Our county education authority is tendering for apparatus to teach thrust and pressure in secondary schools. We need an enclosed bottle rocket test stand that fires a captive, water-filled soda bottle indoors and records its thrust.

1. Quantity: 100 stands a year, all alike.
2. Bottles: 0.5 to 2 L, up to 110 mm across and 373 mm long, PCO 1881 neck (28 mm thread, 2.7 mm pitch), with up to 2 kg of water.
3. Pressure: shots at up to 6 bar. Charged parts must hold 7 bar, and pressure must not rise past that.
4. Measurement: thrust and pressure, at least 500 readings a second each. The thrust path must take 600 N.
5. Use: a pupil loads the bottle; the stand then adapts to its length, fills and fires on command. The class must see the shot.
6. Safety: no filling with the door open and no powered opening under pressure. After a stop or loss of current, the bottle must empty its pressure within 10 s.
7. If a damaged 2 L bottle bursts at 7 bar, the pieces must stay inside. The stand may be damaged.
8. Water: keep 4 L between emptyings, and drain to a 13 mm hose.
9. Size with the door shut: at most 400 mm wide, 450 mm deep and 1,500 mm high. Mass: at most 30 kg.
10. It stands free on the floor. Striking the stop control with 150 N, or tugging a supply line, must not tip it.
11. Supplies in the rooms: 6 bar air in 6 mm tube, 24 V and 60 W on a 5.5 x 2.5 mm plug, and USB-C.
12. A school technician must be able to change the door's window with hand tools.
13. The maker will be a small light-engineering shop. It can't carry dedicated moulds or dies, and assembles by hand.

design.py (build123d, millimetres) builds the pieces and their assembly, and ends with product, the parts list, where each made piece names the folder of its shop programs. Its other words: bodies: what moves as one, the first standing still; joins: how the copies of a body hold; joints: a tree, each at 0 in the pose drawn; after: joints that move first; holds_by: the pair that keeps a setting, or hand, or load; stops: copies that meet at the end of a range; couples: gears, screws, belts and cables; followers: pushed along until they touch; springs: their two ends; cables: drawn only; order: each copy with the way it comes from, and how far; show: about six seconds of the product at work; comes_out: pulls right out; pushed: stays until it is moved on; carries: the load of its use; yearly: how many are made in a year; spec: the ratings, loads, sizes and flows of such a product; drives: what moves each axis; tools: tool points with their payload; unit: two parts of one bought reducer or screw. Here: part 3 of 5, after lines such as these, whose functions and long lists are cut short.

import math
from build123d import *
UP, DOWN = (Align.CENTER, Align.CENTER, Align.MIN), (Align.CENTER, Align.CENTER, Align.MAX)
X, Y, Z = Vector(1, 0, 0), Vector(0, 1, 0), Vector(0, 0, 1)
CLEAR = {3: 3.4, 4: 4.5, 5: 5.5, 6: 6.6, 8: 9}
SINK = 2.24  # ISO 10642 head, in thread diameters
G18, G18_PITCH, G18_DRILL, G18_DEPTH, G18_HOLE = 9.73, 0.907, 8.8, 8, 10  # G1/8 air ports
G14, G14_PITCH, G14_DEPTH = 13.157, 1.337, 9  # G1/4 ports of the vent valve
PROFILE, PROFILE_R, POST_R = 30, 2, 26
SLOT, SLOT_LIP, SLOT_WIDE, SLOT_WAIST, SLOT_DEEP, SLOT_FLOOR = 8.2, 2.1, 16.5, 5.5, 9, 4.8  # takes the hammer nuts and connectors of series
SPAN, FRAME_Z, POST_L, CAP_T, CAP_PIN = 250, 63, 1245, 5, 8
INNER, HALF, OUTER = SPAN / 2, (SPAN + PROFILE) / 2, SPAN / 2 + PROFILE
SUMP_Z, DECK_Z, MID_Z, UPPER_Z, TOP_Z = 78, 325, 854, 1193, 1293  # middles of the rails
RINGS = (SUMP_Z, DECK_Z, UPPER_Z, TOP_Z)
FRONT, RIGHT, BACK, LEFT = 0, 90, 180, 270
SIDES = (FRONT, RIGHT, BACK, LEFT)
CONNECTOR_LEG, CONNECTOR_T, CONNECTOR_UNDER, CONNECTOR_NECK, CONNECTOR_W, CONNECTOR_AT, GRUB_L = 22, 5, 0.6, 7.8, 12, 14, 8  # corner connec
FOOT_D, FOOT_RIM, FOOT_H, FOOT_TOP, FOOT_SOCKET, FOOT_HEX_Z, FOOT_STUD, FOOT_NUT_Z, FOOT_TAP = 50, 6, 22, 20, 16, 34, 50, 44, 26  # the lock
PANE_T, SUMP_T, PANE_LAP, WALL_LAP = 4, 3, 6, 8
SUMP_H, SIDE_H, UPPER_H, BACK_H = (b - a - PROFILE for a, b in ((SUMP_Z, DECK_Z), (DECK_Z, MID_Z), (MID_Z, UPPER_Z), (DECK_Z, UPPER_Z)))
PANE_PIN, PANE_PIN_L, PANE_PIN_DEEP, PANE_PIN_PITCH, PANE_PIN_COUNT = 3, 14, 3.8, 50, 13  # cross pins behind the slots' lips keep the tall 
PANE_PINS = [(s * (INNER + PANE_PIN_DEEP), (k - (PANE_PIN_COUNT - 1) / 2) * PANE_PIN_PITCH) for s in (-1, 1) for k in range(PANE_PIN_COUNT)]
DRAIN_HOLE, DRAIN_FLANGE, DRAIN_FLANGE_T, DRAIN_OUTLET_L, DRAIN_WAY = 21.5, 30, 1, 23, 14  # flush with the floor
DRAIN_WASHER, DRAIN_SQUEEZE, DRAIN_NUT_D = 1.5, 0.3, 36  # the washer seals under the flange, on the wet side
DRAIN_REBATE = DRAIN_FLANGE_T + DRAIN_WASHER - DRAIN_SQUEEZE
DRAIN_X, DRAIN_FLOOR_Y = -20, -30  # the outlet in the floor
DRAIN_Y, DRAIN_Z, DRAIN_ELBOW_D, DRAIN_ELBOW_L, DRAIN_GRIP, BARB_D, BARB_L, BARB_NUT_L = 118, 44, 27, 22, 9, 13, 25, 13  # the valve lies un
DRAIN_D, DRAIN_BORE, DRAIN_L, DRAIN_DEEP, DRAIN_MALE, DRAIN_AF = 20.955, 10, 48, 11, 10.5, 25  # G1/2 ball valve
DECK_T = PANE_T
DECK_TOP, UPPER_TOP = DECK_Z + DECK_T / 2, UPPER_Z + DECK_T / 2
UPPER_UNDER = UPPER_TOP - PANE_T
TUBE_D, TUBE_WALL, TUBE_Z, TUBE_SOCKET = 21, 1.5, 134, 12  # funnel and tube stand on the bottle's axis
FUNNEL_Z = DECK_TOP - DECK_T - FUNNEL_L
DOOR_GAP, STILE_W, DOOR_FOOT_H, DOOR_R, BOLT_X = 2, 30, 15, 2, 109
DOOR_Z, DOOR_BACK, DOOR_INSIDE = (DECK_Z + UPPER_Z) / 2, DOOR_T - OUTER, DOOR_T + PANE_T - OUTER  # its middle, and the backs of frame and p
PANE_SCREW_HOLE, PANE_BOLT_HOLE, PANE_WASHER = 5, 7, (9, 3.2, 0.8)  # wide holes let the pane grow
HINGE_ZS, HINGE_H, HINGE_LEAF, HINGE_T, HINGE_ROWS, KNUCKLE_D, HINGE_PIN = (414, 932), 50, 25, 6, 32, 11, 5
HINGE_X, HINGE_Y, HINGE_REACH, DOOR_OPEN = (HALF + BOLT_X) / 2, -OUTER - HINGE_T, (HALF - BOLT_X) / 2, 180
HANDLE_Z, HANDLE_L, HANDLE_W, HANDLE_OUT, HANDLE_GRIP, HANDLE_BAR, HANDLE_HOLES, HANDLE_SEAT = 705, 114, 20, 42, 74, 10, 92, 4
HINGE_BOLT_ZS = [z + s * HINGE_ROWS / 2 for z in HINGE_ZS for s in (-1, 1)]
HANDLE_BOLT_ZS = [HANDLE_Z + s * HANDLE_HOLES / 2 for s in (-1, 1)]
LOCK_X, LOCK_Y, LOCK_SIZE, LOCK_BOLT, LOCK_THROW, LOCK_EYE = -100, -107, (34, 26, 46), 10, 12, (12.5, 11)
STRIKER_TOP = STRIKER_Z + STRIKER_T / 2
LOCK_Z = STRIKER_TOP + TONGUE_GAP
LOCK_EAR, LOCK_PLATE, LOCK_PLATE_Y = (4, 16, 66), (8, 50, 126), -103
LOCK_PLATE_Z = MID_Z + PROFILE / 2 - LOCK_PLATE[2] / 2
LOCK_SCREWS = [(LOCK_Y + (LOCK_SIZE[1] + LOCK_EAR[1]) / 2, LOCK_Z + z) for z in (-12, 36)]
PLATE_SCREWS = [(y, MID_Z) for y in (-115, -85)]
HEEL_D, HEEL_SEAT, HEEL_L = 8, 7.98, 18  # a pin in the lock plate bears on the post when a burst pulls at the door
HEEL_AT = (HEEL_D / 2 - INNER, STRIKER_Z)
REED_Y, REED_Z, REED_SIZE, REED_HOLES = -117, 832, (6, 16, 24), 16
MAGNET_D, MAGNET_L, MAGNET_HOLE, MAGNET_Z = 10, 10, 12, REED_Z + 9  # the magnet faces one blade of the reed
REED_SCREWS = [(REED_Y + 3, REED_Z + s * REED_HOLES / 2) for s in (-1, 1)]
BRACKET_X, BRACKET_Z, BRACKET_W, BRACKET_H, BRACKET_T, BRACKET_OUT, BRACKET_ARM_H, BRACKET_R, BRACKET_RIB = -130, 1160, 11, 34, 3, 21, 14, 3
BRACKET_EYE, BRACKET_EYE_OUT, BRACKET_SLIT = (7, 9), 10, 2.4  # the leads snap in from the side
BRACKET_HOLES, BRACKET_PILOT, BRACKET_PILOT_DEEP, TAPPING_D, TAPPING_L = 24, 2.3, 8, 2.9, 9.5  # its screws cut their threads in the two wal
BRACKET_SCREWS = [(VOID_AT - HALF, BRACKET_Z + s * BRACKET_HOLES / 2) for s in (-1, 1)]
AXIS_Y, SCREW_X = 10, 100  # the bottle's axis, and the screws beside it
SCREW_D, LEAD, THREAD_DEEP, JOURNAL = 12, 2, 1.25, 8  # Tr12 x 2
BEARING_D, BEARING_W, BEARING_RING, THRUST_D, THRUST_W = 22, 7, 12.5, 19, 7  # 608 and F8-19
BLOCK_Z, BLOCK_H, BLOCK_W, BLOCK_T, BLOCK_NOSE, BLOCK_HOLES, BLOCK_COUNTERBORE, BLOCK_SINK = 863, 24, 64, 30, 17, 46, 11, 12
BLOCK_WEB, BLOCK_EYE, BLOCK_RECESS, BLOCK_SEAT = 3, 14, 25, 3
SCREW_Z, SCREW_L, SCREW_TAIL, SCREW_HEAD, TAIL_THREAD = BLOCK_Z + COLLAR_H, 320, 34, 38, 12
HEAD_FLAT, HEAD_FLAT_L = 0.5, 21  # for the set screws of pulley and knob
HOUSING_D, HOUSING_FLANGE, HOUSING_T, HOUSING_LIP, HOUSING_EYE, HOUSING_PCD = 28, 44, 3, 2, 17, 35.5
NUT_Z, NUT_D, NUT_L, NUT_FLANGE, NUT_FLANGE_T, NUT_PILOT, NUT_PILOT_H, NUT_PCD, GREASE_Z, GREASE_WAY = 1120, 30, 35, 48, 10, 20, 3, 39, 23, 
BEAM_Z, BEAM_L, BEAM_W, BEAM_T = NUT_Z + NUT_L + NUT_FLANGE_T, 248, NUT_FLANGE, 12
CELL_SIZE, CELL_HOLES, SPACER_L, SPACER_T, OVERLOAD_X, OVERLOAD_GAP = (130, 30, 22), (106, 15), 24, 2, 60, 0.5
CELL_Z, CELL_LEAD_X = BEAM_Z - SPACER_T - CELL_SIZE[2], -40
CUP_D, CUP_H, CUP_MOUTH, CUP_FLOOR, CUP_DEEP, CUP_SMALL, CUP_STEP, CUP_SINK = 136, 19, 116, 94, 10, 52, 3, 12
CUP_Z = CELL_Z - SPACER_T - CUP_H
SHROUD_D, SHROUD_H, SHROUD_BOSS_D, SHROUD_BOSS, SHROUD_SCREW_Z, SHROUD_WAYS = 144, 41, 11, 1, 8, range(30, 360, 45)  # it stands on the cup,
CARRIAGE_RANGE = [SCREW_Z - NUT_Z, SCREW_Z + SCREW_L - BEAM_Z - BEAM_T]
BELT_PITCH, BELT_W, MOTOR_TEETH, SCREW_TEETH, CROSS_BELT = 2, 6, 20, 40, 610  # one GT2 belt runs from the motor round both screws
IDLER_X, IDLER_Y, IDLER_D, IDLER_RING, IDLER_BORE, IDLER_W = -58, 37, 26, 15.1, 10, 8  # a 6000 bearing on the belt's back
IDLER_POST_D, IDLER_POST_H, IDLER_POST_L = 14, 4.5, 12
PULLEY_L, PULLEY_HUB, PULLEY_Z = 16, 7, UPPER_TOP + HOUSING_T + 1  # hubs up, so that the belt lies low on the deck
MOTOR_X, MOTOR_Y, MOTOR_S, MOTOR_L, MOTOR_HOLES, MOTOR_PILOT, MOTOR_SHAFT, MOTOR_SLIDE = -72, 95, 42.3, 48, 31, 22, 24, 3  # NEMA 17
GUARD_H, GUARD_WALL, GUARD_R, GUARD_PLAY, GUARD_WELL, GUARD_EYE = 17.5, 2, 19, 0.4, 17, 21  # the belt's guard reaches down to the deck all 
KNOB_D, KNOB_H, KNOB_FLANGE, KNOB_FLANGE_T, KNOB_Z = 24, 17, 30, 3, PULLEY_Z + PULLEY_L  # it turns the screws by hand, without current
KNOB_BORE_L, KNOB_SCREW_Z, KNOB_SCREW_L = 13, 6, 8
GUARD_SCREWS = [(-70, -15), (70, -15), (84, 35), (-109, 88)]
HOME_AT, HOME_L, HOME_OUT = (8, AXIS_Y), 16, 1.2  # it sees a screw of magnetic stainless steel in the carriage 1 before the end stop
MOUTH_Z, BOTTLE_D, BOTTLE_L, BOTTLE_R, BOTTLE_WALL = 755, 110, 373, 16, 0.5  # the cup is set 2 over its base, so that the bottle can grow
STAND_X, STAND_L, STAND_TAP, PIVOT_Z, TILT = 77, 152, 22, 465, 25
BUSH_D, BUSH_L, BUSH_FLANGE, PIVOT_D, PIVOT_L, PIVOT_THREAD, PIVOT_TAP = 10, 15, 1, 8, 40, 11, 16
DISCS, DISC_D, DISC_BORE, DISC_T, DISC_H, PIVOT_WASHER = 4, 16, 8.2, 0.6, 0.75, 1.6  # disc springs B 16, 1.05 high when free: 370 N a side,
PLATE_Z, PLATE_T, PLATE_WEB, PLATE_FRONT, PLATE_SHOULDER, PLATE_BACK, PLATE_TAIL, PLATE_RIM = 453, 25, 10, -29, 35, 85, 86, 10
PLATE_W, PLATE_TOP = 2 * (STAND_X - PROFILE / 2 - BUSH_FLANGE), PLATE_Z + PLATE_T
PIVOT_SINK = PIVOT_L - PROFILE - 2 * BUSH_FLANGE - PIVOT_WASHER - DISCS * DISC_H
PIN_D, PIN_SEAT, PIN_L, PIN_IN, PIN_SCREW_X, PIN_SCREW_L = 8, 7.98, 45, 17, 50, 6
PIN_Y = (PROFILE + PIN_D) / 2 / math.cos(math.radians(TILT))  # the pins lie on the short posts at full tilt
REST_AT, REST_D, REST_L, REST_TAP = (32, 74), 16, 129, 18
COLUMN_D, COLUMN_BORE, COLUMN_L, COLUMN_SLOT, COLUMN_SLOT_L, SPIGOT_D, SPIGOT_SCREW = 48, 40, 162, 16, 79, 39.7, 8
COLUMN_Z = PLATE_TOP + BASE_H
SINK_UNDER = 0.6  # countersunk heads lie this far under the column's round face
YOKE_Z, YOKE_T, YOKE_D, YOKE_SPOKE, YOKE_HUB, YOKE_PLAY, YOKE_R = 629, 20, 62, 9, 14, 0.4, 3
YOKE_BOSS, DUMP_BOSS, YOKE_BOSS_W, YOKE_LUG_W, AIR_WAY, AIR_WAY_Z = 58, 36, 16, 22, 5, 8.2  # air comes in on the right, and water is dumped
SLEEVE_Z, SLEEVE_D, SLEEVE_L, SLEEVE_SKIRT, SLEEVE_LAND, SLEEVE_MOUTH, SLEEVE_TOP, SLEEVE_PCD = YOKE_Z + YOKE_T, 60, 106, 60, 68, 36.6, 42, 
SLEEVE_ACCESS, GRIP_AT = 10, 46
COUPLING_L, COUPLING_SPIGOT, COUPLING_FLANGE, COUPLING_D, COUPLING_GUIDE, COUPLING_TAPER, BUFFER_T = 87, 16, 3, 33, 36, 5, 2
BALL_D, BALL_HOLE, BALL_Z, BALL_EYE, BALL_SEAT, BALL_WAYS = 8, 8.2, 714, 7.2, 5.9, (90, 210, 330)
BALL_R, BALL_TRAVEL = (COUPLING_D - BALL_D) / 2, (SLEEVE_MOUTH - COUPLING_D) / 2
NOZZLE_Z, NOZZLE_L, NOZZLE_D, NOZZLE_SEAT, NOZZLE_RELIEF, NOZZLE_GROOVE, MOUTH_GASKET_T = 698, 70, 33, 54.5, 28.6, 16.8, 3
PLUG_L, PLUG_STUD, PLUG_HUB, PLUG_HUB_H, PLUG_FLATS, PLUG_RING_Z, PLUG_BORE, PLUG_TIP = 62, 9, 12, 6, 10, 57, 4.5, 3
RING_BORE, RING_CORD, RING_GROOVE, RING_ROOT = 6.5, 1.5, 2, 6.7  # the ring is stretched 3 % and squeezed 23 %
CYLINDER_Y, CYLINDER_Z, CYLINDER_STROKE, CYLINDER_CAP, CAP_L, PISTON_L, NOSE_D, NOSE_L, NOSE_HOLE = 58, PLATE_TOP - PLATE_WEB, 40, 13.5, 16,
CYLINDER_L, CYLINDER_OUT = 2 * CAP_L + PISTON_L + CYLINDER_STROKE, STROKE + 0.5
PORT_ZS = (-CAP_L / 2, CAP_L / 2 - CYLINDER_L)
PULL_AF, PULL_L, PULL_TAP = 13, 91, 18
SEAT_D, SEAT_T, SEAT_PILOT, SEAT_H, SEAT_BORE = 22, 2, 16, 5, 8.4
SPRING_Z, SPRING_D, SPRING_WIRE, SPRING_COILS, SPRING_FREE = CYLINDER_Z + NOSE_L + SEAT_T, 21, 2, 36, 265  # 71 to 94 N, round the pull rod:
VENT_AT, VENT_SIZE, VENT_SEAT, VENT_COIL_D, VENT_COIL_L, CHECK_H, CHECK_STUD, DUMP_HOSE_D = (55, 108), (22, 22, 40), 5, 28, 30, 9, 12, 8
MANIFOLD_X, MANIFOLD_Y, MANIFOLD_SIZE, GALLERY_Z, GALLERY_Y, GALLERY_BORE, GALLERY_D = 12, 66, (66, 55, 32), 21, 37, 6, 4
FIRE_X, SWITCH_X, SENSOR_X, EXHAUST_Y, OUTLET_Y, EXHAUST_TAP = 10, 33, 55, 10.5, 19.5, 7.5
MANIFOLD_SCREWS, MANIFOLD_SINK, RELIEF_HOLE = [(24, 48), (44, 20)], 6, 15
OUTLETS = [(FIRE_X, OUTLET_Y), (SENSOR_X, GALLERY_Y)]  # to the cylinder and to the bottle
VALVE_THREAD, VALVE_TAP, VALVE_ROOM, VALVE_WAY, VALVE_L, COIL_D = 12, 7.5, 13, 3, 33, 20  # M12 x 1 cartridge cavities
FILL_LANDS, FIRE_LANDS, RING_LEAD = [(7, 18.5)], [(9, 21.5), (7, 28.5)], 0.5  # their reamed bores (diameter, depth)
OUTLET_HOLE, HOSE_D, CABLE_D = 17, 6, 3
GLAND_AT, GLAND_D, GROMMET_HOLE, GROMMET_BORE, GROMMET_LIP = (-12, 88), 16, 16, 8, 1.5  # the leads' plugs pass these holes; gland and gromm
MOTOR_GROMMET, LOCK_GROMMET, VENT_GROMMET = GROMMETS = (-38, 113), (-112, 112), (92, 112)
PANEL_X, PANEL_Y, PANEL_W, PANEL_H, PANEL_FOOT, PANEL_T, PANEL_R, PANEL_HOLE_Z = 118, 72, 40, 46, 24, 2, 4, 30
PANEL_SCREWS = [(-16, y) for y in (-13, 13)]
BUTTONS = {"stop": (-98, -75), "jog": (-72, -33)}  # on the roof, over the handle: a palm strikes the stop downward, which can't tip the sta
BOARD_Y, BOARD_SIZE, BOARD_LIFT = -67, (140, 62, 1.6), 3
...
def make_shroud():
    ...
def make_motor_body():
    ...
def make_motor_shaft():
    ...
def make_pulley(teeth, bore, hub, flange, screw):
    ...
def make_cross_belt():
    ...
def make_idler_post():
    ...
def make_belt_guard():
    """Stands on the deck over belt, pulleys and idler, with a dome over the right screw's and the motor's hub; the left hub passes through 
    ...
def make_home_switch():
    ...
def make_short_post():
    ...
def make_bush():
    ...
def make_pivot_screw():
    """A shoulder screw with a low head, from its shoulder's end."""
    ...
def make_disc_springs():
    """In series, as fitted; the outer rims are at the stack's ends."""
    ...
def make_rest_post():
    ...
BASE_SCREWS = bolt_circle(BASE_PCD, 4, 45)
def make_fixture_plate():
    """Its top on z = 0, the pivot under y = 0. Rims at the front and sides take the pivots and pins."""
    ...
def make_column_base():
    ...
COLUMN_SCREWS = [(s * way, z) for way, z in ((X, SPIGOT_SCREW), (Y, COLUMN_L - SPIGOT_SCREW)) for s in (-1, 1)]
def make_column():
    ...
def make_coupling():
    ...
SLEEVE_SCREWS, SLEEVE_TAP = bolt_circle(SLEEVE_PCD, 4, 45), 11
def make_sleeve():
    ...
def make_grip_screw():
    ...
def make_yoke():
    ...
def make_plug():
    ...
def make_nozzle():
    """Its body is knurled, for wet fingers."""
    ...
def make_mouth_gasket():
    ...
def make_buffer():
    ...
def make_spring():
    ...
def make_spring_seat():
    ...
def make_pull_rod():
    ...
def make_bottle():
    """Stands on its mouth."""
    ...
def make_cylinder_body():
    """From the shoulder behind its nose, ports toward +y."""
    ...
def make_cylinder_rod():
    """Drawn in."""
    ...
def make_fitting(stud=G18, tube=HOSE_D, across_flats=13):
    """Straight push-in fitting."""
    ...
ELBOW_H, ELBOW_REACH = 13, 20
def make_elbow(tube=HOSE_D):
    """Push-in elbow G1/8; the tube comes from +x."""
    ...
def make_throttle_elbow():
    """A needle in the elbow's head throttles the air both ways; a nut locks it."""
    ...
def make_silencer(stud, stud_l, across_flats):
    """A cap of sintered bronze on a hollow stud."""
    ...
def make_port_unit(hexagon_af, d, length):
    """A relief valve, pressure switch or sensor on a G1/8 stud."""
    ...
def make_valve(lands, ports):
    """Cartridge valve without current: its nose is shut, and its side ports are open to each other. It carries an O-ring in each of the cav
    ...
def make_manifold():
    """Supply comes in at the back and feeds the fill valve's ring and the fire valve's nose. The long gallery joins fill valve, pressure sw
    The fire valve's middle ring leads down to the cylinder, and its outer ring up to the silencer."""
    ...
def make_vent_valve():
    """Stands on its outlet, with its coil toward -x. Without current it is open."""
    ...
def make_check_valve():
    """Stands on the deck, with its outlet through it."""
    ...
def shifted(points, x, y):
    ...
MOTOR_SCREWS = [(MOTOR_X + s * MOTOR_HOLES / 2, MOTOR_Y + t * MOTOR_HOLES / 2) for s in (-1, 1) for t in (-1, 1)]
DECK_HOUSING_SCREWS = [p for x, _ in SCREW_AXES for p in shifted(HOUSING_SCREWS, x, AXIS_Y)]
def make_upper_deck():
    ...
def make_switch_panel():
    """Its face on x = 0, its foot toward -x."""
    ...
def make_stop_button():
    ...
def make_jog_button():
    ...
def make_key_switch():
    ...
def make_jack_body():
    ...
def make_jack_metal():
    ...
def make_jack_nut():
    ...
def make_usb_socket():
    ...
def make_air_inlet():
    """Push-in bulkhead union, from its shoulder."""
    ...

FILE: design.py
def make_inlet_box():
    """Lies open against sump rail and hinge post at x = 0. Its sockets look to the rear, and its neck leads their lines into the post's slot."""
    edge = PROFILE / 2
    with BuildPart() as box:
        with BuildSketch(Plane.YZ):
            Polygon((INLET_FRONT, INLET_CHIN), (INLET_KNEE, INLET_LOW), (INLET_BACK, INLET_LOW), (INLET_BACK, edge), (edge, edge), (edge, INLET_HIGH), (INLET_FRONT, INLET_HIGH), align=None)
        extrude(amount=INLET_DEEP)
        with BuildSketch():
            Polygon((INLET_NOSE, INLET_FRONT), (INLET_DEEP, INLET_FRONT), (INLET_DEEP, INLET_FRONT + INLET_RAMP), align=None)
        extrude(amount=INLET_HIGH, both=True, mode=Mode.SUBTRACT)
        with BuildSketch(Plane.XZ.offset(-INLET_SHED_Y)):
            Polygon((0, INLET_SHED[0]), (INLET_DEEP, INLET_SHED[1]), (INLET_DEEP, edge), (0, edge), align=None)
        extrude(amount=-INLET_BACK, mode=Mode.SUBTRACT)
        offset(amount=-INLET_WALL, openings=box.faces().sort_by(Axis.X)[0], kind=Kind.INTERSECTION)
        with BuildSketch(Plane.YZ):
            for (y, z), turn in zip(INLET_SCREWS, (90, 180)):
                with Locations(Location((y, z), turn)):
                    Circle(INLET_LUG / 2)
                    Rectangle(INLET_LUG - INLET_WALL, INLET_LUG, align=(Align.MIN, Align.CENTER))
                    Circle(CLEAR[5] / 2, mode=Mode.SUBTRACT)
        extrude(amount=INLET_WALL)
        for z, d in INLET_HOLES.values():
            with Locations(at((INLET_X, INLET_BACK, z), Y)):
                drill(d, INLET_WALL)
    return box.part


def make_slot_cover(length):
    """Lies on the profile's face at z = 0, along x; its barbs snap behind the slot's lips."""
    half = [(COVER_W / 2, COVER_T), (COVER_W / 2, 0), (SLOT / 2, 0), (SLOT / 2, -SLOT_LIP), (SLOT / 2 + COVER_BARB, -SLOT_LIP), (SLOT / 2 - COVER_BARB, -COVER_DEEP), (HOSE_D / 2, -COVER_DEEP), (HOSE_D / 2, 0)]
    with BuildPart() as cover:
        with BuildSketch(Plane.YZ):
            Polygon(*half[::-1], *[(-y, z) for y, z in half], align=None)
        extrude(amount=length)
    return cover.part


def make_board():
    with BuildPart() as board:
        Box(*BOARD_SIZE, align=UP)
        with Locations(*BOARD_HOLES):
            Hole(1.6)
    return board.part


def hood_block(inset):
    """Its top slopes down toward the front."""
    (length, width, height), (run, drop) = HOOD_SIZE, HOOD_SLOPE
    with BuildPart() as block:
        with BuildSketch():
            RectangleRounded(length - 2 * inset, width - 2 * inset, HOOD_R - inset)
        extrude(amount=height - inset)
        chamfer(block.edges().group_by(Axis.Z)[-1], 1)
        with BuildSketch(Plane.YZ):
            Polygon((-width / 2, height - inset - drop), (run - width / 2, height - inset), (-width / 2, height), align=None)
        extrude(amount=length, both=True, mode=Mode.SUBTRACT)
    return block.part


def make_hood():
    length, width, _ = HOOD_SIZE
    with BuildPart() as hood:
        add(hood_block(0))
        with BuildSketch():
            with Locations(*HOOD_SCREWS):
                RectangleRounded(HOOD_LUG + 2, HOOD_LUG, 1)
                Circle(CLEAR[3] / 2, mode=Mode.SUBTRACT)
        extrude(amount=HOOD_LUG_T)
        add(hood_block(HOOD_WALL), mode=Mode.SUBTRACT)
        for wall, sockets in ((Plane.XZ.offset(-width / 2), SOCKETS), (Plane.YZ.offset(-length / 2), SIDE_SOCKETS)):  # it drops over the plugged cables
            with BuildSketch(wall):
                with Locations(*[(u, 0) for u in sockets.values()]):
                    SlotCenterToCenter(2 * SOCKET_Z, HOOD_NOTCH, rotation=90)
            extrude(amount=HOOD_WALL, mode=Mode.SUBTRACT)
        with BuildSketch(Plane.XZ.offset(width / 2)):  # vents before the stepper driver
            with Locations(*[(x, HOOD_VENT_Z) for x, _ in HOOD_SLOTS]):
                SlotOverall(*HOOD_VENT, rotation=90)
        extrude(amount=-HOOD_WALL, mode=Mode.SUBTRACT)
        with BuildSketch(Plane.YZ.offset(length / 2)):  # for the controller's USB plug
            with Locations((USB_Y, 0)):
                RectangleRounded(USB_W, 2 * USB_H, 2)
        extrude(amount=-HOOD_WALL, mode=Mode.SUBTRACT)
    return hood.part


def make_grommet():
    """Slit, so that it opens round a lead and is curled into its hole."""
    with BuildPart() as grommet:
        with Locations((0, 0, -GROMMET_LIP / 2), (0, 0, DECK_T + GROMMET_LIP / 2)):
            Cylinder(GROMMET_HOLE / 2 + GROMMET_LIP, GROMMET_LIP)
        fillet(grommet.edges(), 0.4 * GROMMET_LIP)
        Cylinder(GROMMET_HOLE / 2, DECK_T, align=UP)
        Hole(GROMMET_BORE / 2)
        Box(GROMMET_HOLE, 0.2, 4 * DECK_T, align=(Align.MIN, Align.CENTER, Align.CENTER), mode=Mode.SUBTRACT)
    return grommet.part

def make_gland():
    with BuildPart() as gland:
        Cylinder(GLAND_D / 2, 8, align=DOWN)
        extrude(hexagon(20), 3.5)
        Cylinder(GLAND_D / 2, 6, align=UP)
        extrude(hexagon(20, 5.5), 11)
        with Locations((0, 0, 16.5)):
            Cone(10, 7.5, 5.5, align=UP)
        Hole(2.1)
    return gland.part


# ---------------------------------------------------------------- Standard fasteners

KEY = {3: 2.5, 4: 3, 5: 4, 6: 5, 8: 6}
CAP_HEAD = {3: 5.5, 4: 7, 5: 8.5, 6: 10, 8: 13}
BUTTON_HEAD = {3: 5.7, 4: 7.6, 5: 9.5, 6: 10.5, 8: 14}


def shank(size, length):
    return [(0, -length), (0.4 * size, -length), (size / 2, 0.1 * size - length)]


def make_cap_screw(size, length):
    r = CAP_HEAD[size] / 2
    with BuildPart() as screw:
        revolve(half_section([*shank(size, length), (size / 2, 0), (r, 0), (r, 0.9 * size), (r - 0.1 * size, size), (0, size)]), Axis.Z)
        extrude(hexagon(KEY[size], size), -0.55 * size, mode=Mode.SUBTRACT)
    return screw.part


def make_button_screw(size, length):
    r, high = BUTTON_HEAD[size] / 2, 0.55 * size
    with BuildPart() as screw:
        revolve(half_section([*shank(size, length), (size / 2, 0), (r, 0), (r, 0.15 * high), (0.8 * r, 0.65 * high), (0.5 * r, high), (0, high)]), Axis.Z)
        extrude(hexagon(0.8 * KEY[size], high), -0.65 * high, mode=Mode.SUBTRACT)
    return screw.part


def make_sunk_screw(size, length):
    r = size * SINK / 2
    with BuildPart() as screw:
        revolve(half_section([*shank(size, length), (size / 2, size / 2 - r), (r, 0), (0, 0)]), Axis.Z)
        extrude(hexagon(0.8 * KEY[size]), -0.4 * size, mode=Mode.SUBTRACT)
    return screw.part


def make_tapping_screw(size, length):
    """Pan head, cross recess."""
    r, high = 0.97 * size, 0.75 * size
    with BuildPart() as screw:
        revolve(half_section([*shank(size, length), (size / 2, 0), (r, 0), (r, 0.55 * high), (0.6 * r, high), (0, high)]), Axis.Z)
        with Locations((0, 0, high), Location((0, 0, high), 90)):
            Box(size, 0.2 * size, 0.6 * high, align=DOWN, mode=Mode.SUBTRACT)
    return screw.part


def make_set_screw(size, length):
    with BuildPart() as screw:
        revolve(half_section([*shank(size, length), (size / 2, 0), (0, 0)]), Axis.Z)
        extrude(hexagon(size / 2), -size / 2, mode=Mode.SUBTRACT)
    return screw.part


def make_hex_bolt(size, length, across_flats, high):
    with BuildPart() as bolt:
        revolve(half_section([*shank(size, length), (size / 2, 0), (0, 0)]), Axis.Z)
        extrude(hexagon(across_flats), high)
    return bolt.part


def make_nut(size, across_flats, high, nylon=0):
    with BuildPart() as nut:
        extrude(hexagon(across_flats), high)
        if nylon:
            Cylinder(0.46 * across_flats, high + nylon, align=UP)
        Hole(size / 2)
    return nut.part


def make_pin(d, length):
    with BuildPart() as pin:
        Cylinder(d / 2, length, align=UP)
        chamfer(pin.edges().filter_by(GeomType.CIRCLE), d / 10)
    return pin.part


def make_disc(d, height):
    with BuildPart() as disc:
        Cylinder(d / 2, height, align=UP)
    return disc.part


def make_ball():
    with BuildPart() as ball:
        Sphere(BALL_D / 2)
    return ball.part


def make_o_ring():
    with BuildPart() as ring:
        Torus((RING_BORE + RING_CORD) / 2, RING_CORD / 2)
    return ring.part


# ---------------------------------------------------------------- Places

def on_side(side, z):
    return Rot(0, 0, side) * Pos(0, -HALF, z)


def in_wall(side, low, high):
    return on_side(side, (low + high) / 2) * Rot(90, 0, 0)


def on_axis(z, x=0, y=0):
    return Pos(x, AXIS_Y + y, z)


def copies(piece, places):
    return [place * piece for place in places]


CORNERS = [Rot(0, 0, side) * Pos(-HALF, -HALF) for side in (FRONT, BACK, LEFT, RIGHT)]  # the last takes the hinges
RAILS = [on_side(side, z) for z in RINGS for side in SIDES] + [on_side(side, MID_Z) for side in (RIGHT, LEFT)]
RAIL_ENDS = [rail * Rot(0, 0, turn) * Rot(180 if rail.position.Z == TOP_Z else 0, 0, 0) * Pos(INNER, 0, PROFILE / 2) for rail in RAILS for turn in (0, 180)]  # the top ring's connectors hang
SUMP_WALLS = [in_wall(side, SUMP_Z, DECK_Z) for side in (FRONT, RIGHT, LEFT, BACK)]
SIDE_WALLS, UPPER_WALLS = ([in_wall(side, low, high) for side in (RIGHT, LEFT)] for low, high in ((DECK_Z, MID_Z), (MID_Z, UPPER_Z)))
DOOR = Pos(0, DOOR_BACK, DOOR_Z) * Rot(90, 0, 0)
ON_DOOR_PANE = [DOOR * at((x, y, -PANE_T), -Z) for x, y in PANE_SCREWS]
BACK_WALL = in_wall(BACK, DECK_Z, UPPER_Z)
WASHER_Z = SUMP_Z + PANE_T / 2 - DRAIN_REBATE
DRAIN_AT, UNDER_OUTLET = (DRAIN_X, DRAIN_Y, DRAIN_Z), Pos(DRAIN_X, DRAIN_FLOOR_Y)
DRAIN_VALVE = at(DRAIN_AT, X, -Y)
TAIL_Y = DRAIN_Y + DRAIN_L / 2 - DRAIN_GRIP
VENT = Pos(*VENT_AT, DECK_TOP + CHECK_H)
PIVOTS = [at((s * (STAND_X + PROFILE / 2 + BUSH_FLANGE), 0, PIVOT_Z), s * X) for s in (-1, 1)]
BLOCKS = [on_axis(BLOCK_Z, s * SCREW_X) * Rot(0, 0, 90 - 90 * s) for s in (-1, 1)]
BLOCK_BOLTS = [block * at((BLOCK_BACK, s * BLOCK_HOLES / 2, BLOCK_SCREW_Z), -X, Y) for block in BLOCKS for s in (-1, 1)]
THRUST_Z, HOUSING_Z = BLOCK_Z - BEARING_W - BLOCK_WEB, UPPER_TOP + HOUSING_T - HOUSING_H
BEARINGS = [on_axis(z, x) for z in (BLOCK_Z - BEARING_W, HOUSING_Z + HOUSING_LIP) for x, _ in SCREW_AXES]
PULLEYS = [at((x, y, PULLEY_Z + PULLEY_L), -Z, -X) for x, y in [*shifted(SCREW_AXES, 0, AXIS_Y), (MOTOR_X, MOTOR_Y)]]
BELT_Z, MOTOR = PULLEY_Z + (PULLEY_L - PULLEY_HUB) / 2, Pos(MOTOR_X, MOTOR_Y, UPPER_UNDER)
ON_SHROUD = [on_axis(CUP_Z) * place for place in round_the_cup(SHROUD_D / 2 + SHROUD_BOSS)]
KNOB, FLAT_R = on_axis(KNOB_Z, -SCREW_X), JOURNAL / 2 - HEAD_FLAT
IDLER = Pos(IDLER_X, IDLER_Y, UPPER_TOP + IDLER_POST_H)
CYLINDER = Pos(0, CYLINDER_Y, CYLINDER_Z) * Rot(0, 0, 90)
CYLINDER_PORTS = [at((-CYLINDER_CAP, CYLINDER_Y, CYLINDER_Z + z), -X, Y) for z in PORT_ZS]
MANIFOLD = Pos(MANIFOLD_X, MANIFOLD_Y, UPPER_TOP)
MANIFOLD_FRONT = {x: MANIFOLD * at((x, 0, GALLERY_Z), -Y, Z) for x in (FIRE_X, SWITCH_X, SENSOR_X)}
MANIFOLD_UNDER = [MANIFOLD * at((x, y, 0), -Z) for x, y in OUTLETS]
PANEL = Pos(PANEL_X, PANEL_Y, UPPER_TOP)
ON_PANEL = PANEL * at((0, 0, PANEL_HOLE_Z), X, Y)
INLET = Pos(OUTER, -HALF, SUMP_Z)
ON_INLET = {name: INLET * at((INLET_X, INLET_BACK, z), Y, X) for name, (z, _) in INLET_HOLES.items()}
INLET_BOLTS = [INLET * at((0, y, z), X, along) for (y, z), along in zip(INLET_SCREWS, (Z, Y))]
ON_ROOF = {name: Pos(x, y, TOP_Z + PANE_T / 2) for name, (x, y) in BUTTONS.items()}
LOCK_FACE = LOCK_PLATE[0] - INNER
AIR_Z = YOKE_Z + YOKE_T / 2

if __name__ == "__main__":
    fitting, bush = make_fitting(), make_bush()
    assembly = Compound(children=[
        *copies(make_corner_post(), [c * Pos(0, 0, FRAME_Z) for c in CORNERS[:2]]),  # Corner post
        CORNERS[2] * Pos(0, 0, FRAME_Z) * make_bracket_post(),  # Bracket post-1
        CORNERS[3] * Pos(0, 0, FRAME_Z) * make_hinge_post(),  # Hinge post-1
        *copies(make_cap(True), [c * Pos(0, 0, FRAME_Z + POST_L) for c in CORNERS[:3]]),  # Round cap
        *copies(make_cap(False), [CORNERS[3] * Pos(0, 0, FRAME_Z + POST_L), *[Pos(x, y, DECK_TOP + STAND_L) for x, y in STANDS]]),  # Square cap
        *copies(make_rail(), RAILS),  # Rail
        *copies(make_connector(), RAIL_ENDS),  # Connector
        *copies(make_set_screw(6, GRUB_L), [end * grub * Pos(0, 0, GRUB_L - SLOT_DEEP) for end in RAIL_ENDS for grub in GRUB_SEATS]),  # Connector screw
        *copies(make_foot_stud(), CORNERS),  # Foot stud
        *copies(make_foot_base(), CORNERS),  # Foot base
        *copies(make_nut(8, 13, 6.8), [c * Pos(0, 0, FOOT_NUT_Z) for c in CORNERS]),  # Foot nut
        *copies(make_sump_pane(), SUMP_WALLS[:3]),  # Sump pane
        SUMP_WALLS[3] * make_vent_pane(),  # Vent pane-1
        *copies(make_pane_gasket(SUMP_H, SUMP_T), SUMP_WALLS),  # Sump pane gasket
        SIDE_WALLS[0] * make_side_pane(),  # Side pane-1
        SIDE_WALLS[1] * make_lock_pane(),  # Lock pane-1
        *copies(make_pane_gasket(SIDE_H), SIDE_WALLS),  # Side pane gasket
        *copies(make_upper_pane(), UPPER_WALLS),  # Upper pane
        *copies(make_pane_gasket(UPPER_H), UPPER_WALLS),  # Upper pane gasket
        BACK_WALL * make_back_pane(),  # Back pane-1
        BACK_WALL * make_pane_gasket(BACK_H, pins=PANE_PINS),  # Back pane gasket-1
        *copies(make_pin(PANE_PIN, PANE_PIN_L), [BACK_WALL * Pos(x, y, -PANE_PIN_L / 2) for x, y in PANE_PINS]),  # Back pane pin
        in_wall(FRONT, DECK_Z, UPPER_Z) * make_door_seal(),  # Door seal-1
        Pos(0, 0, SUMP_Z) * make_floor(),  # Floor-1
        Pos(0, 0, DECK_TOP - DECK_T) * make_chamber_deck(),  # Chamber deck-1
        Pos(0, 0, UPPER_UNDER) * make_upper_deck(),  # Upper deck-1
        Pos(0, 0, TOP_Z) * make_roof(),  # Roof-1
        *copies(make_deck_gasket(), [rail * Pos(0, PROFILE / 2) for rail in RAILS[:16]]),  # Deck gasket
        Pos(0, 0, SUMP_Z + PANE_T / 2) * make_sealant(),  # Sump sealant-1
        DRAIN_VALVE * make_drain_body(),  # Drain valve-1
        DRAIN_VALVE * Rot(0, 0, -90) * make_drain_handle(),  # Drain handle-1
        UNDER_OUTLET * Pos(0, 0, SUMP_Z + PANE_T / 2) * make_drain_outlet(),  # Drain outlet-1
        UNDER_OUTLET * Pos(0, 0, WASHER_Z) * make_ring(28, 21, DRAIN_WASHER),  # Drain washer-1
        UNDER_OUTLET * at((0, 0, SUMP_Z - PANE_T / 2), -Z) * make_drain_nut(),  # Drain nut-1
        UNDER_OUTLET * Pos(0, 0, DRAIN_Z) * make_drain_elbow(),  # Drain elbow-1
        UNDER_OUTLET * at((0, DRAIN_ELBOW_L - DRAIN_GRIP, DRAIN_Z), Y) * make_ring(DRAIN_D, DRAIN_WAY, DRAIN_PIPE_L),  # Drain pipe-1
        at((DRAIN_X, TAIL_Y, DRAIN_Z), Y, X) * make_hose_tail(),  # Hose tail-1
        on_axis(FUNNEL_Z) * make_funnel(),  # Funnel-1
        on_axis(TUBE_Z) * make_down_tube(),  # Down tube-1
        *copies(make_sunk_screw(4, 10), [on_axis(DECK_TOP, x, y) for x, y in FUNNEL_SCREWS]),  # Funnel screw

        DOOR * make_door_frame(),  # Door frame-1
        DOOR * make_door_pane(),  # Door pane-1
        *copies(make_ring(*PANE_WASHER), ON_DOOR_PANE),  # Door pane washer
        *copies(make_button_screw(3, 10), [place * Pos(0, 0, PANE_WASHER[2]) for place in ON_DOOR_PANE]),  # Door pane screw
        *copies(make_hinge_leaf(1), [Pos(HINGE_X, HINGE_Y, z) for z in HINGE_ZS]),  # Post leaf
        *copies(make_hinge_leaf(-1), [Pos(HINGE_X, HINGE_Y, z) for z in HINGE_ZS]),  # Door leaf
        *copies(make_sunk_screw(5, 12), [at((HALF, HINGE_Y, z), -Y) for z in HINGE_BOLT_ZS]),  # Post leaf screw
        *copies(make_sprung_nut(), [at((HALF, SLOT_LIP - OUTER, z), -Y, Z) for z in HINGE_BOLT_ZS]),  # Hinge slot nut
        *copies(make_sunk_screw(5, 16), [at((BOLT_X, HINGE_Y, z), -Y) for z in HINGE_BOLT_ZS]),  # Door leaf screw
        at((-BOLT_X, -OUTER, HANDLE_Z), -Y, Z) * make_handle(),  # Handle-1
        *copies(make_cap_screw(5, 25), [at((-BOLT_X, -OUTER - HANDLE_SEAT, z), -Y) for z in HANDLE_BOLT_ZS]),  # Handle screw
        at((LOCK_X, DOOR_INSIDE, STRIKER_TOP), Y, Z) * make_striker(),  # Striker-1
        at((-BOLT_X, DOOR_BACK, MAGNET_Z), Y) * make_disc(MAGNET_D, MAGNET_L),  # Door magnet-1
        at((LOCK_FACE, LOCK_PLATE_Y, LOCK_PLATE_Z), X, Y) * make_lock_plate(),  # Lock plate-1
        at((LOCK_FACE, *HEEL_AT), -X) * make_pin(HEEL_D, HEEL_L),  # Heel pin-1
        *copies(make_cap_screw(5, 16), [at((LOCK_FACE + 1, y, z), X) for y, z in PLATE_SCREWS]),  # Lock plate screw
        *copies(make_ring(10, 5.3, 1), [at((LOCK_FACE, y, z), X) for y, z in PLATE_SCREWS]),  # Lock plate washer
        *copies(make_hammer_nut(5), [at((-INNER - SLOT_LIP, y, z), X, Y) for y, z in PLATE_SCREWS]),  # Lock slot nut
        Pos(LOCK_X, LOCK_Y, LOCK_Z) * make_lock_body(),  # Door lock-1
        Pos(LOCK_X, LOCK_Y, LOCK_Z) * make_lock_bolt(),  # Lock bolt-1
        *copies(make_button_screw(6, 12), [at((LOCK_FACE + LOCK_EAR[0], y, z), X) for y, z in LOCK_SCREWS]),  # Lock screw
        at((LOCK_FACE, REED_Y, REED_Z), X, Y) * make_reed_switch(),  # Door switch-1
        *copies(make_button_screw(3, 12), [at((LOCK_FACE + REED_SIZE[0], y, z), X) for y, z in REED_SCREWS]),  # Door switch screw
        Pos(BRACKET_X, INNER, BRACKET_Z) * make_cable_bracket(),  # Cable bracket-1
        *copies(make_tapping_screw(TAPPING_D, TAPPING_L), [at((x, INNER - BRACKET_T, z), -Y) for x, z in BRACKET_SCREWS]),  # Bracket screw

        *copies(make_bearing_block(), BLOCKS),  # Bearing block
        *copies(make_cap_screw(6, 25), [bolt * Pos(0, 0, BLOCK_T - BLOCK_SINK) for bolt in BLOCK_BOLTS]),  # Block screw
        *copies(make_hammer_nut(6), [bolt * Pos(0, 0, -SLOT_LIP) for bolt in BLOCK_BOLTS]),  # Block slot nut
        *copies(make_ring(BEARING_D, BEARING_RING + 0.2, BEARING_W), BEARINGS),  # Bearing outer ring
        *copies(make_ring(BEARING_RING, JOURNAL, BEARING_W), BEARINGS),  # Bearing inner ring
        *copies(make_ring(THRUST_D, JOURNAL + 0.2, 2), [on_axis(THRUST_Z - 2, x) for x, _ in SCREW_AXES]),  # Thrust housing washer
        *copies(make_ring(THRUST_D - 0.2, JOURNAL, THRUST_W - 2), [on_axis(THRUST_Z - THRUST_W, x) for x, _ in SCREW_AXES]),  # Thrust shaft washer
        *copies(make_nut(8, 13, 6.8, 2.4), [at((x, AXIS_Y, THRUST_Z - THRUST_W), -Z) for x, _ in SCREW_AXES]),  # Thrust nut
        *copies(make_stop_collar(), [on_axis(BLOCK_Z, x) for x, _ in SCREW_AXES]),  # Stop collar
        *copies(make_lead_screw(), [on_axis(SCREW_Z, x) for x, _ in SCREW_AXES]),  # Lead screw
        *copies(make_lead_nut(), [on_axis(NUT_Z, x) for x, _ in SCREW_AXES]),  # Lead nut
        *copies(make_cap_screw(4, 20), [at((x, AXIS_Y + y, NUT_Z + NUT_L), -Z) for x, y in BEAM_TAPS]),  # Nut screw
        on_axis(BEAM_Z) * make_carriage_plate(),  # Carriage plate-1
        on_axis(CELL_Z) * make_load_cell(),  # Load cell-1
        *copies(make_cell_spacer(), [on_axis(BEAM_Z - SPACER_T, -CELL_HOLES[0] / 2), on_axis(CELL_Z - SPACER_T, CELL_HOLES[0] / 2)]),  # Cell spacer
        *copies(make_sunk_screw(6, 25), [on_axis(BEAM_Z + BEAM_T, x, y) for x, y in FIXED_END]),  # Cell screw
        on_axis(CUP_Z) * make_cup(),  # Cup-1
        *copies(make_button_screw(6, 20), [at((x, AXIS_Y + y, CUP_Z + CUP_DEEP + CUP_STEP), -Z) for x, y in FREE_END]),  # Cup screw
        on_axis(CUP_Z) * make_shroud(),  # Shroud-1
        *copies(make_ring(9, 4.3, 0.8), ON_SHROUD),  # Shroud washer
        *copies(make_cap_screw(4, 12), [place * Pos(0, 0, 0.8) for place in ON_SHROUD]),  # Shroud screw
        on_axis(BEAM_Z - SPACER_T + OVERLOAD_GAP + 12, OVERLOAD_X) * make_set_screw(6, 12),  # Overload stop-1
        Pos(*HOME_AT, BEAM_Z + BEAM_T) * make_sunk_screw(5, 10),  # Home target-1
        *copies(make_bearing_housing(), [on_axis(HOUSING_Z, x) for x, _ in SCREW_AXES]),  # Bearing housing
        *copies(make_sunk_screw(3, 8), [Pos(x, y, UPPER_TOP + HOUSING_T) for x, y in DECK_HOUSING_SCREWS]),  # Housing screw
        MOTOR * make_motor_body(),  # Motor-1
        MOTOR * make_motor_shaft(),  # Motor shaft-1
        *copies(make_button_screw(3, 8), [Pos(x, y, UPPER_TOP) for x, y in MOTOR_SCREWS]),  # Motor screw
        PULLEYS[2] * make_pulley(MOTOR_TEETH, 5, 16, 16, 3),  # Motor pulley-1
        PULLEYS[2] * at((0, 7, PULLEY_HUB / 2), Y) * make_set_screw(3, 5),  # Motor pulley screw-1
        *copies(make_pulley(SCREW_TEETH, JOURNAL, 18, 30, 4), PULLEYS[:2]),  # Screw pulley
        *copies(make_set_screw(4, 5), [pulley * at((0, FLAT_R + 5, PULLEY_HUB / 2), Y) for pulley in PULLEYS[:2]]),  # Pulley screw
        KNOB * make_hand_knob(),  # Hand knob-1
        KNOB * at((0, FLAT_R + KNOB_SCREW_L, KNOB_SCREW_Z), Y) * make_set_screw(4, KNOB_SCREW_L),  # Knob screw-1
        Pos(0, 0, BELT_Z) * make_cross_belt(),  # Cross belt-1
        Pos(IDLER_X, IDLER_Y, UPPER_TOP) * make_idler_post(),  # Idler post-1
        IDLER * make_ring(IDLER_RING, IDLER_BORE, IDLER_W),  # Idler inner ring-1
        IDLER * make_ring(IDLER_D, IDLER_RING + 0.2, IDLER_W),  # Idler outer ring-1
        Pos(IDLER_X, IDLER_Y, UPPER_TOP + IDLER_POST_L) * make_button_screw(4, 16),  # Idler screw-1
        Pos(0, 0, UPPER_TOP) * make_belt_guard(),  # Belt guard-1
        *copies(make_button_screw(3, 6), [Pos(x, y, UPPER_TOP + HOOD_LUG_T) for x, y in GUARD_SCREWS]),  # Guard screw
        Pos(*HOME_AT, UPPER_UNDER - HOME_OUT) * make_home_switch(),  # Home switch-1
        Pos(*HOME_AT, UPPER_TOP) * make_nut(8, 13, 4),  # Home switch nut-1

        *copies(make_short_post(), [Pos(x, y, DECK_TOP) for x, y in STANDS]),  # Short post
        *copies(make_button_screw(8, 20), [at((x, y, DECK_TOP - DECK_T), -Z) for x, y in STANDS]),  # Short post screw
        *copies(bush, [at((x + s * PROFILE / 2, y, PIVOT_Z), s * X) for x, y in STANDS for s in (-1, 1)]),  # Pivot bush
        *copies(make_pivot_screw(), [at((s * (PLATE_W / 2 - PIVOT_SINK), 0, PIVOT_Z), s * X) for s in (-1, 1)]),  # Pivot screw
        *copies(make_ring(DISC_D, 8.4, PIVOT_WASHER), PIVOTS),  # Pivot washer
        *copies(make_disc_springs(), [pivot * Pos(0, 0, PIVOT_WASHER) for pivot in PIVOTS]),  # Disc springs
        *copies(make_pin(PIN_D, PIN_L), [at((s * (PLATE_W / 2 - PIN_IN), -PIN_Y, PIVOT_Z), s * X) for s in (-1, 1)]),  # Stop pin
        *copies(make_button_screw(5, PIN_SCREW_L), [at((s * PIN_SCREW_X, -PIN_Y - PIN_D / 2 - PIN_SCREW_L, PIVOT_Z), -Y) for s in (-1, 1)]),  # Pin screw
        Pos(*REST_AT, DECK_TOP) * make_rest_post(),  # Rest post-1
        at((*REST_AT, DECK_TOP - DECK_T), -Z) * make_button_screw(6, 20),  # Rest post screw-1
        Pos(*REST_AT, PLATE_TOP - PLATE_WEB - 4) * make_hex_bolt(6, 20, 10, 4),  # Rest bolt-1
        Pos(*REST_AT, DECK_TOP + REST_L) * make_nut(6, 10, 3),  # Rest nut-1
        Pos(0, 0, PLATE_TOP) * make_fixture_plate(),  # Fixture plate-1
        on_axis(PLATE_TOP) * make_column_base(),  # Column base-1
        *copies(make_cap_screw(5, 20), [at((x, AXIS_Y + y, PLATE_TOP - PLATE_WEB), -Z) for x, y in BASE_SCREWS]),  # Base screw
        on_axis(COLUMN_Z) * make_column(),  # Column-1
        *copies(make_sunk_screw(4, 10), [on_axis(COLUMN_Z + z) * at(way * (COLUMN_D / 2 - SINK_UNDER), way) for way, z in COLUMN_SCREWS]),  # Column screw
        Pos(0, CYLINDER_Y, SPRING_Z - SEAT_T) * make_spring_seat(),  # Spring seat-1
        Pos(0, CYLINDER_Y, SPRING_Z) * make_spring(),  # Release spring-1

        on_axis(SLEEVE_Z) * make_coupling(),  # Coupling-1
        on_axis(SLEEVE_Z + COUPLING_SPIGOT + COUPLING_FLANGE) * make_buffer(),  # Buffer-1
        *copies(make_ball(), [on_axis(BALL_Z, *polar(BALL_R, a)) for a in BALL_WAYS]),  # Ball
        on_axis(SLEEVE_Z) * make_sleeve(),  # Sleeve-1
        *copies(make_grip_screw(), [at((s * SLEEVE_D / 2, AXIS_Y, SLEEVE_Z + GRIP_AT), s * X) for s in (-1, 1)]),  # Grip screw
        on_axis(YOKE_Z) * make_yoke(),  # Yoke-1
        *copies(make_cap_screw(3, 30), [at((x, AXIS_Y + y, YOKE_Z), -Z) for x, y in SLEEVE_SCREWS]),  # Sleeve screw
        on_axis(SLEEVE_Z) * make_plug(),  # Plug-1
        on_axis(SLEEVE_Z + PLUG_RING_Z) * make_o_ring(),  # Plug ring-1
        CYLINDER * make_cylinder_body(),  # Cylinder-1
        CYLINDER * Pos(0, 0, CYLINDER_OUT) * make_cylinder_rod(),  # Cylinder rod-1
        Pos(0, CYLINDER_Y, PLATE_TOP) * make_nut(NOSE_D, 27, 8),  # Cylinder nut-1
        CYLINDER_PORTS[0] * make_throttle_elbow(),  # Cylinder elbow-1
        CYLINDER_PORTS[1] * make_silencer(G18, 6, 13),  # Breather-1
        Pos(0, CYLINDER_Y, YOKE_Z - PULL_L) * make_pull_rod(),  # Pull rod-1
        at((0, CYLINDER_Y, YOKE_Z - PULL_L), -Z) * make_nut(8, 13, 4),  # Pull rod nut-1
        Pos(0, CYLINDER_Y, SLEEVE_Z) * make_cap_screw(6, 30),  # Pull rod screw-1
        on_axis(NOZZLE_Z) * make_nozzle(),  # Nozzle-1
        on_axis(NOZZLE_Z + NOZZLE_SEAT) * make_mouth_gasket(),  # Mouth gasket-1
        on_axis(MOUTH_Z) * make_bottle(),  # Bottle-1

        MANIFOLD * make_manifold(),  # Manifold-1
        *copies(make_cap_screw(4, 30), [MANIFOLD * Pos(x, y, MANIFOLD_SIZE[2] - MANIFOLD_SINK) for x, y in MANIFOLD_SCREWS]),  # Manifold screw
        MANIFOLD * at((0, GALLERY_Y, GALLERY_Z), -X, Y) * make_valve(FILL_LANDS, [FIRE_X]),  # Fill valve-1
        MANIFOLD_FRONT[FIRE_X] * make_valve(FIRE_LANDS, [EXHAUST_Y, OUTLET_Y]),  # Fire valve-1
        MANIFOLD * Pos(FIRE_X, EXHAUST_Y, MANIFOLD_SIZE[2]) * make_silencer(5, 4, 8),  # Silencer-1
        MANIFOLD_FRONT[SWITCH_X] * make_port_unit(17, 16, VALVE_L),  # Pressure switch-1
        MANIFOLD_FRONT[SENSOR_X] * make_port_unit(17, 16, VALVE_L),  # Pressure sensor-1
        MANIFOLD * Pos(SENSOR_X, GALLERY_Y, MANIFOLD_SIZE[2]) * make_port_unit(14, 12, 22),  # Relief valve-1
        MANIFOLD * at((FIRE_X, MANIFOLD_SIZE[1], GALLERY_Z), Y, X) * make_elbow(),  # Supply elbow-1
        *copies(fitting, [at((YOKE_BOSS, AXIS_Y, AIR_Z), X), *MANIFOLD_UNDER]),  # Hose fitting
        at((-DUMP_BOSS, AXIS_Y, AIR_Z), -X, Y) * make_elbow(DUMP_HOSE_D),  # Dump elbow-1
        VENT * Pos(0, 0, VENT_SIZE[2]) * make_fitting(G14, DUMP_HOSE_D, 17),  # Dump fitting-1
        VENT * make_vent_valve(),  # Vent valve-1
        Pos(*VENT_AT, DECK_TOP) * make_check_valve(),  # Check valve-1
        at((*VENT_AT, DECK_TOP - DECK_T), -Z) * make_nut(G14, 17, 5),  # Check valve nut-1
        PANEL * make_switch_panel(),  # Switch panel-1
        *copies(make_button_screw(4, 6), [PANEL * Pos(x, y, PANEL_T) for x, y in PANEL_SCREWS]),  # Panel screw
        ON_ROOF["stop"] * make_stop_button(),  # Stop button-1
        ON_ROOF["jog"] * make_jog_button(),  # Jog button-1
        ON_PANEL * make_key_switch(),  # Key switch-1
        *copies(make_nut(16, 19, 2.5), [face * at((0, 0, -t), -Z) for face, t in ((ON_PANEL, PANEL_T), *[(place, PANE_T) for place in ON_ROOF.values()])]),  # Switch nut
        Pos(0, BOARD_Y, UPPER_TOP + BOARD_LIFT) * make_board(),  # Control board-1
        *copies(make_ring(6, 3.2, BOARD_LIFT), [Pos(x, BOARD_Y + y, UPPER_TOP) for x, y in BOARD_HOLES]),  # Board spacer
        *copies(make_button_screw(3, 8), [Pos(x, BOARD_Y + y, UPPER_TOP + BOARD_LIFT + BOARD_SIZE[2]) for x, y in BOARD_HOLES]),  # Board screw
        Pos(0, BOARD_Y, UPPER_TOP) * make_hood(),  # Hood-1
        *copies(make_button_screw(3, 6), [Pos(x, BOARD_Y + y, UPPER_TOP + HOOD_LUG_T) for x, y in HOOD_SCREWS]),  # Hood screw
        *copies(make_grommet(), [Pos(*p, UPPER_UNDER) for p in GROMMETS]),  # Grommet
        at((*GLAND_AT, UPPER_UNDER), -Z) * make_gland(),  # Cable gland-1

        INLET * make_inlet_box(),  # Inlet box-1
        *copies(make_button_screw(5, 10), [bolt * Pos(0, 0, INLET_WALL) for bolt in INLET_BOLTS]),  # Inlet box screw
        *copies(make_hammer_nut(5), [bolt * Pos(0, 0, -SLOT_LIP) for bolt in INLET_BOLTS]),  # Inlet slot nut
        ON_INLET["air"] * make_air_inlet(),  # Air inlet-1
        ON_INLET["air"] * at((0, 0, -INLET_WALL), -Z, X) * make_nut(UNION_D, UNION_AF, 4),  # Air inlet nut-1
        ON_INLET["supply"] * make_jack_body(),  # Supply socket-1
        ON_INLET["supply"] * make_jack_metal(),  # Socket contacts-1
        ON_INLET["supply"] * Location((0, 0, JACK_PANEL - INLET_WALL), 30) * make_jack_nut(),  # Socket nut-1
        ON_INLET["usb"] * make_usb_socket(),  # USB socket-1
        ON_INLET["usb"] * at((0, 0, -INLET_WALL), -Z, X) * make_nut(JACK_NECK, JACK_NUT, 3),  # USB socket nut-1
        INLET * at((0, 0, INLET_HIGH), X, Z) * make_slot_cover(POST_COVER_L),  # Post slot cover-1
        at((HALF, -RAIL_COVER_L / 2, UPPER_Z + PROFILE / 2), Z, Y) * make_slot_cover(RAIL_COVER_L),  # Rail slot cover-1
    ])


# ---------------------------------------------------------------- Product

def named(name, *numbers):
    return [f"{name}-{n}" for n in numbers]


def series(name, last, first=1):
    return named(name, *range(first, last + 1))


def made(name, material, finish, **more):
    return {name: {"folder": name.lower().replace(" ", "_"), "material": material, "finish": finish, **more}}


def bought(name, what, finish=None, material=None, grams=None, threads=None, **more):
    words = {"finish": finish, "material": material, "grams": grams, "threads": threads, **more}
    return {name: {"bought": what, **{k: v for k, v in words.items() if v}}}


def thread(male, d, pitch, start, end):
    start, end = ([0, 0, p] if isinstance(p, (int, float)) else list(p) for p in (start, end))
    return {"male": male, "d": d, "pitch": pitch, "from": start, "to": end}


def put(what, way=None, travel=None, **more):
    step = {"put": [what] if isinstance(what, str) else what, **more}
    return {**step, "from": list(way), "travel": travel} if way is not None else step


def group(name, *steps):
    return {"group": name, "steps": list(steps)}


def outward(side):
    return Vector(*polar(1, side - 90))


def rail_steps(number, side):
    """The connectors slide into a rail from its ends."""
    along = outward(side + 90)
    return [put(f"Connector-{2 * number - 1}", along, 30), put(f"Connector-{2 * number}", -along, 30)]


def tighten(*numbers):
    """The set screws of these rails, before the next panes cover them."""
    steps = []
    for n in numbers:
        along, first = outward(RAIL_SIDES[n - 1] + 90), 4 * n - 3
        way = -Z if RAILS[n - 1].position.Z == TOP_Z else Z
        steps += [put(named("Connector screw", first, first + 2), way, 40), put(f"Connector screw-{first + 1}", -along, 40), put(f"Connector screw-{first + 3}", along, 40)]
    return steps


def ring_steps(level):
    """Channels and rails go round the plate."""
    steps = []
    for number, side in enumerate(SIDES, 4 * level + 1):
        steps += [put(f"Deck gasket-{number}", outward(side), 15), put(f"Rail-{number}", outward(side), 15), *rail_steps(number, side)]
    return steps


def glaze(pane, gasket, height, *pinning):
    """The channel is wound round the pane, and both slide down between the posts."""
    return [group(pane, put(pane), put(gasket, in_place="wound"), *pinning), put("@" + pane, Z, TOP - height)]


def block_steps(k, way):
    return [put(named("Block slot nut", 2 * k - 1, 2 * k), Y, SPAN), put(f"Bearing block-{k}", way, 20), put(named("Block screw", 2 * k - 1, 2 * k), way, 40),
            put([f"Bearing outer ring-{k}", f"Bearing inner ring-{k}"], Z, 12)]


def cable(d, finish, *points):
    return {"d": d, "finish": finish, "through": [[body, list(point), list(Vector(way).normalized())] for body, point, way in points]}


def into_socket(name):
    """In through the hood's notch, to the plug at the board's edge."""
    return [("frame", (SOCKETS[name], BOARD_Y + y, UPPER_TOP + SOCKET_Z), -Y) for y in (HOOD_SIZE[1] / 2, BOARD_SIZE[1] / 2 - 2)]


def to_socket(name):
    """Off the top of the belt's guard, and down to the hood."""
    start, end = AXIS_Y - GUARD_R + 3, BOARD_Y + HOOD_SIZE[1] / 2
    return [("frame", (SOCKETS[name], start, OVER_GUARD), -Y), ("frame", (SOCKETS[name], (start + end) / 2, (OVER_GUARD + UPPER_TOP + SOCKET_Z) / 2), (0, -1, -1.6)), *into_socket(name)]


def to_side_socket(name):
    return [("frame", (-x, BOARD_Y + SIDE_SOCKETS[name], UPPER_TOP + SOCKET_Z), X) for x in (HOOD_SIZE[0] / 2 + 4, BOARD_SIZE[0] / 2 - 2)]


def to_manifold(outlet, behind=0):
    """Up past the carriage, so far behind its fitting."""
    x, y = AIR_ENDS[outlet]
    return [("frame", (x, y + behind, 1135), Z), *[("frame", (x, y, z), Z) for z in (UPPER_TOP - 19, UPPER_TOP - 4)]]


def through_deck(x, y):
    return [("frame", (x, y, z), Z) for z in (UPPER_UNDER - 1, UPPER_TOP + 1)]


def door_lead(k):
    """Along the left rail, up the corner between pane and rear post, through the bracket's eye and the deck; two leads side by side."""
    (x, y), eye, corner = LOCK_GROMMET, INNER - BRACKET_EYE_OUT, (BRACKET_X - 3.8 + k, INNER - 2.3 + k / 2)
    return [("frame", (BRACKET_X + k, -60, MID_Z + 17), Y), ("frame", (BRACKET_X + k, 98, MID_Z + 17), Y), ("frame", (*corner, MID_Z + 44), Z), ("frame", (*corner, BRACKET_Z - 60), Z),
            *[("frame", (BRACKET_X, eye + k, BRACKET_Z + z), Z) for z in (-18, 5)],
            *through_deck(x, y + k), ("frame", (x + 5 + k, y - 18, OVER_GUARD), (0.4, -1, 0)), ("frame", (-78 + 2 * k, 48 + k, OVER_GUARD), (1, -1.2, 0))]


def from_inlet(name, deep, *points):
    """From the back of that socket, through the inlet box; points are the box's."""
    start = (INLET_X, INLET_BACK - deep, INLET_HOLES[name][0])
    return [("frame", INLET.position + Vector(*point), way) for point, way in ((start, -Y), *points)]


def up_the_post(deep, aside, start=INLET_HIGH, end=INLET_HIGH + POST_COVER_L):
    """In the hinge post's outer slot."""
    return [("frame", INLET.position + Vector(-deep, aside, z), Z) for z in (start, end)]


def over_the_rail(z, y):
    """A lead leaves the slot at that height, and comes round the post onto the deck."""
    return [("frame", (OUTER - 2.5, -HALF, z - 12), (0.3, 0, 1)), ("frame", (OUTER + 3, -HALF + 3, z), (0.2, 0.6, 1)), ("frame", (OUTER - 2, y, UPPER_Z + PROFILE / 2 + 6), (-1, 0.6, 0)),
            ("frame", (INNER - 2, y + 8, UPPER_Z + PROFILE / 2 + 2.5), (-1, 0.3, -0.1))]


TOP = FRAME_Z + POST_L + 30
PROFILES, BLACK, PAINTED, BRIGHT, SMOKED = "aluminium 6063-T6", "#1c1c1e anodised aluminium", "#1c1c1e paint", "aluminium", "#6e7072 clear plastic"
ALLOY, SHEET, STAINLESS, A2, RACE = "aluminium 6061-T6", "aluminium 5052-H32", "stainless steel 303", "stainless steel 304", "stainless steel 420"
CHANNEL, DEEP_CHANNEL, SUMP_CHANNEL = (f"glazing channel for slot 8, pane {t}, {lap} deep, EPDM, cut from the roll" for t, lap in ((PANE_T, PANE_LAP), (PANE_T, WALL_LAP), (SUMP_T, WALL_LAP)))
SLOT_COVER = "cover strip for slot 8, EPDM, cut from the roll"
FOOT, HINGE, DRAIN = "fixed levelling foot M8 x 50, base 50, 200 kg", "profile hinge 50 x 50, die-cast zinc, 180 degrees", "mini ball valve G1/2, male to female, T handle, 15 bar"
LOCK = f"guard-locking solenoid bolt 24 V 16 W, spring return, stroke {LOCK_THROW}, 15 N, holds 4 kN, with bolt contact and auxiliary release, stainless, IP65"
LEAD_SET, THRUST = "lead screw Tr12 x 2 x 320, stainless, ends machined, with flanged acetal nut", "stainless thrust ball bearing SF8-19M, 8 x 19 x 7"
STEPPER, AIR_CYLINDER = "NEMA stepper motor 17, 42 x 48, D shaft 5, 0.55 N m, 1.7 A, IP54", f"round air cylinder 20 x {CYLINDER_STROKE}, stainless, 188 N at 6 bar"
JACK = "DC barrel socket, panel 5.5 x 2.5, M12, 24 V 5 A"
PORT_STUD, VALVE_STUD = [thread(True, G18, G18_PITCH, 0, -6)], [thread(True, VALVE_THREAD, 1, 0, -6)]
POSTS = [*series("Corner post", 2), "Bracket post-1", "Hinge post-1"]
RAIL_SIDES = [*SIDES * len(RINGS), RIGHT, LEFT]
AIR_ENDS = [(MANIFOLD_X + x, MANIFOLD_Y + y) for x, y in OUTLETS]
VALVE_ENDS = {x: (MANIFOLD_X + x, MANIFOLD_Y - VALVE_L, UPPER_TOP + GALLERY_Z) for x in MANIFOLD_FRONT}
BUTTON_TAGS = {name: (x, y, TOP_Z + PANE_T / 2 - 29) for name, (x, y) in BUTTONS.items()}
VENT_TOP = DECK_TOP + CHECK_H + VENT_SIZE[2]
KEY_TAGS = (PANEL_X - 29, PANEL_Y, UPPER_TOP + PANEL_HOLE_Z)
OVER_GUARD = UPPER_TOP + GUARD_H + CABLE_D / 2 + 0.3
SUPPLY_Y, HOSE_DEEP = MANIFOLD_Y + MANIFOLD_SIZE[1] + ELBOW_H, SLOT_DEEP - HOSE_D / 2 - 0.1
LOADING = {"bolt": LOCK_THROW, "door": 110, "carriage": CARRIAGE_RANGE[1]}
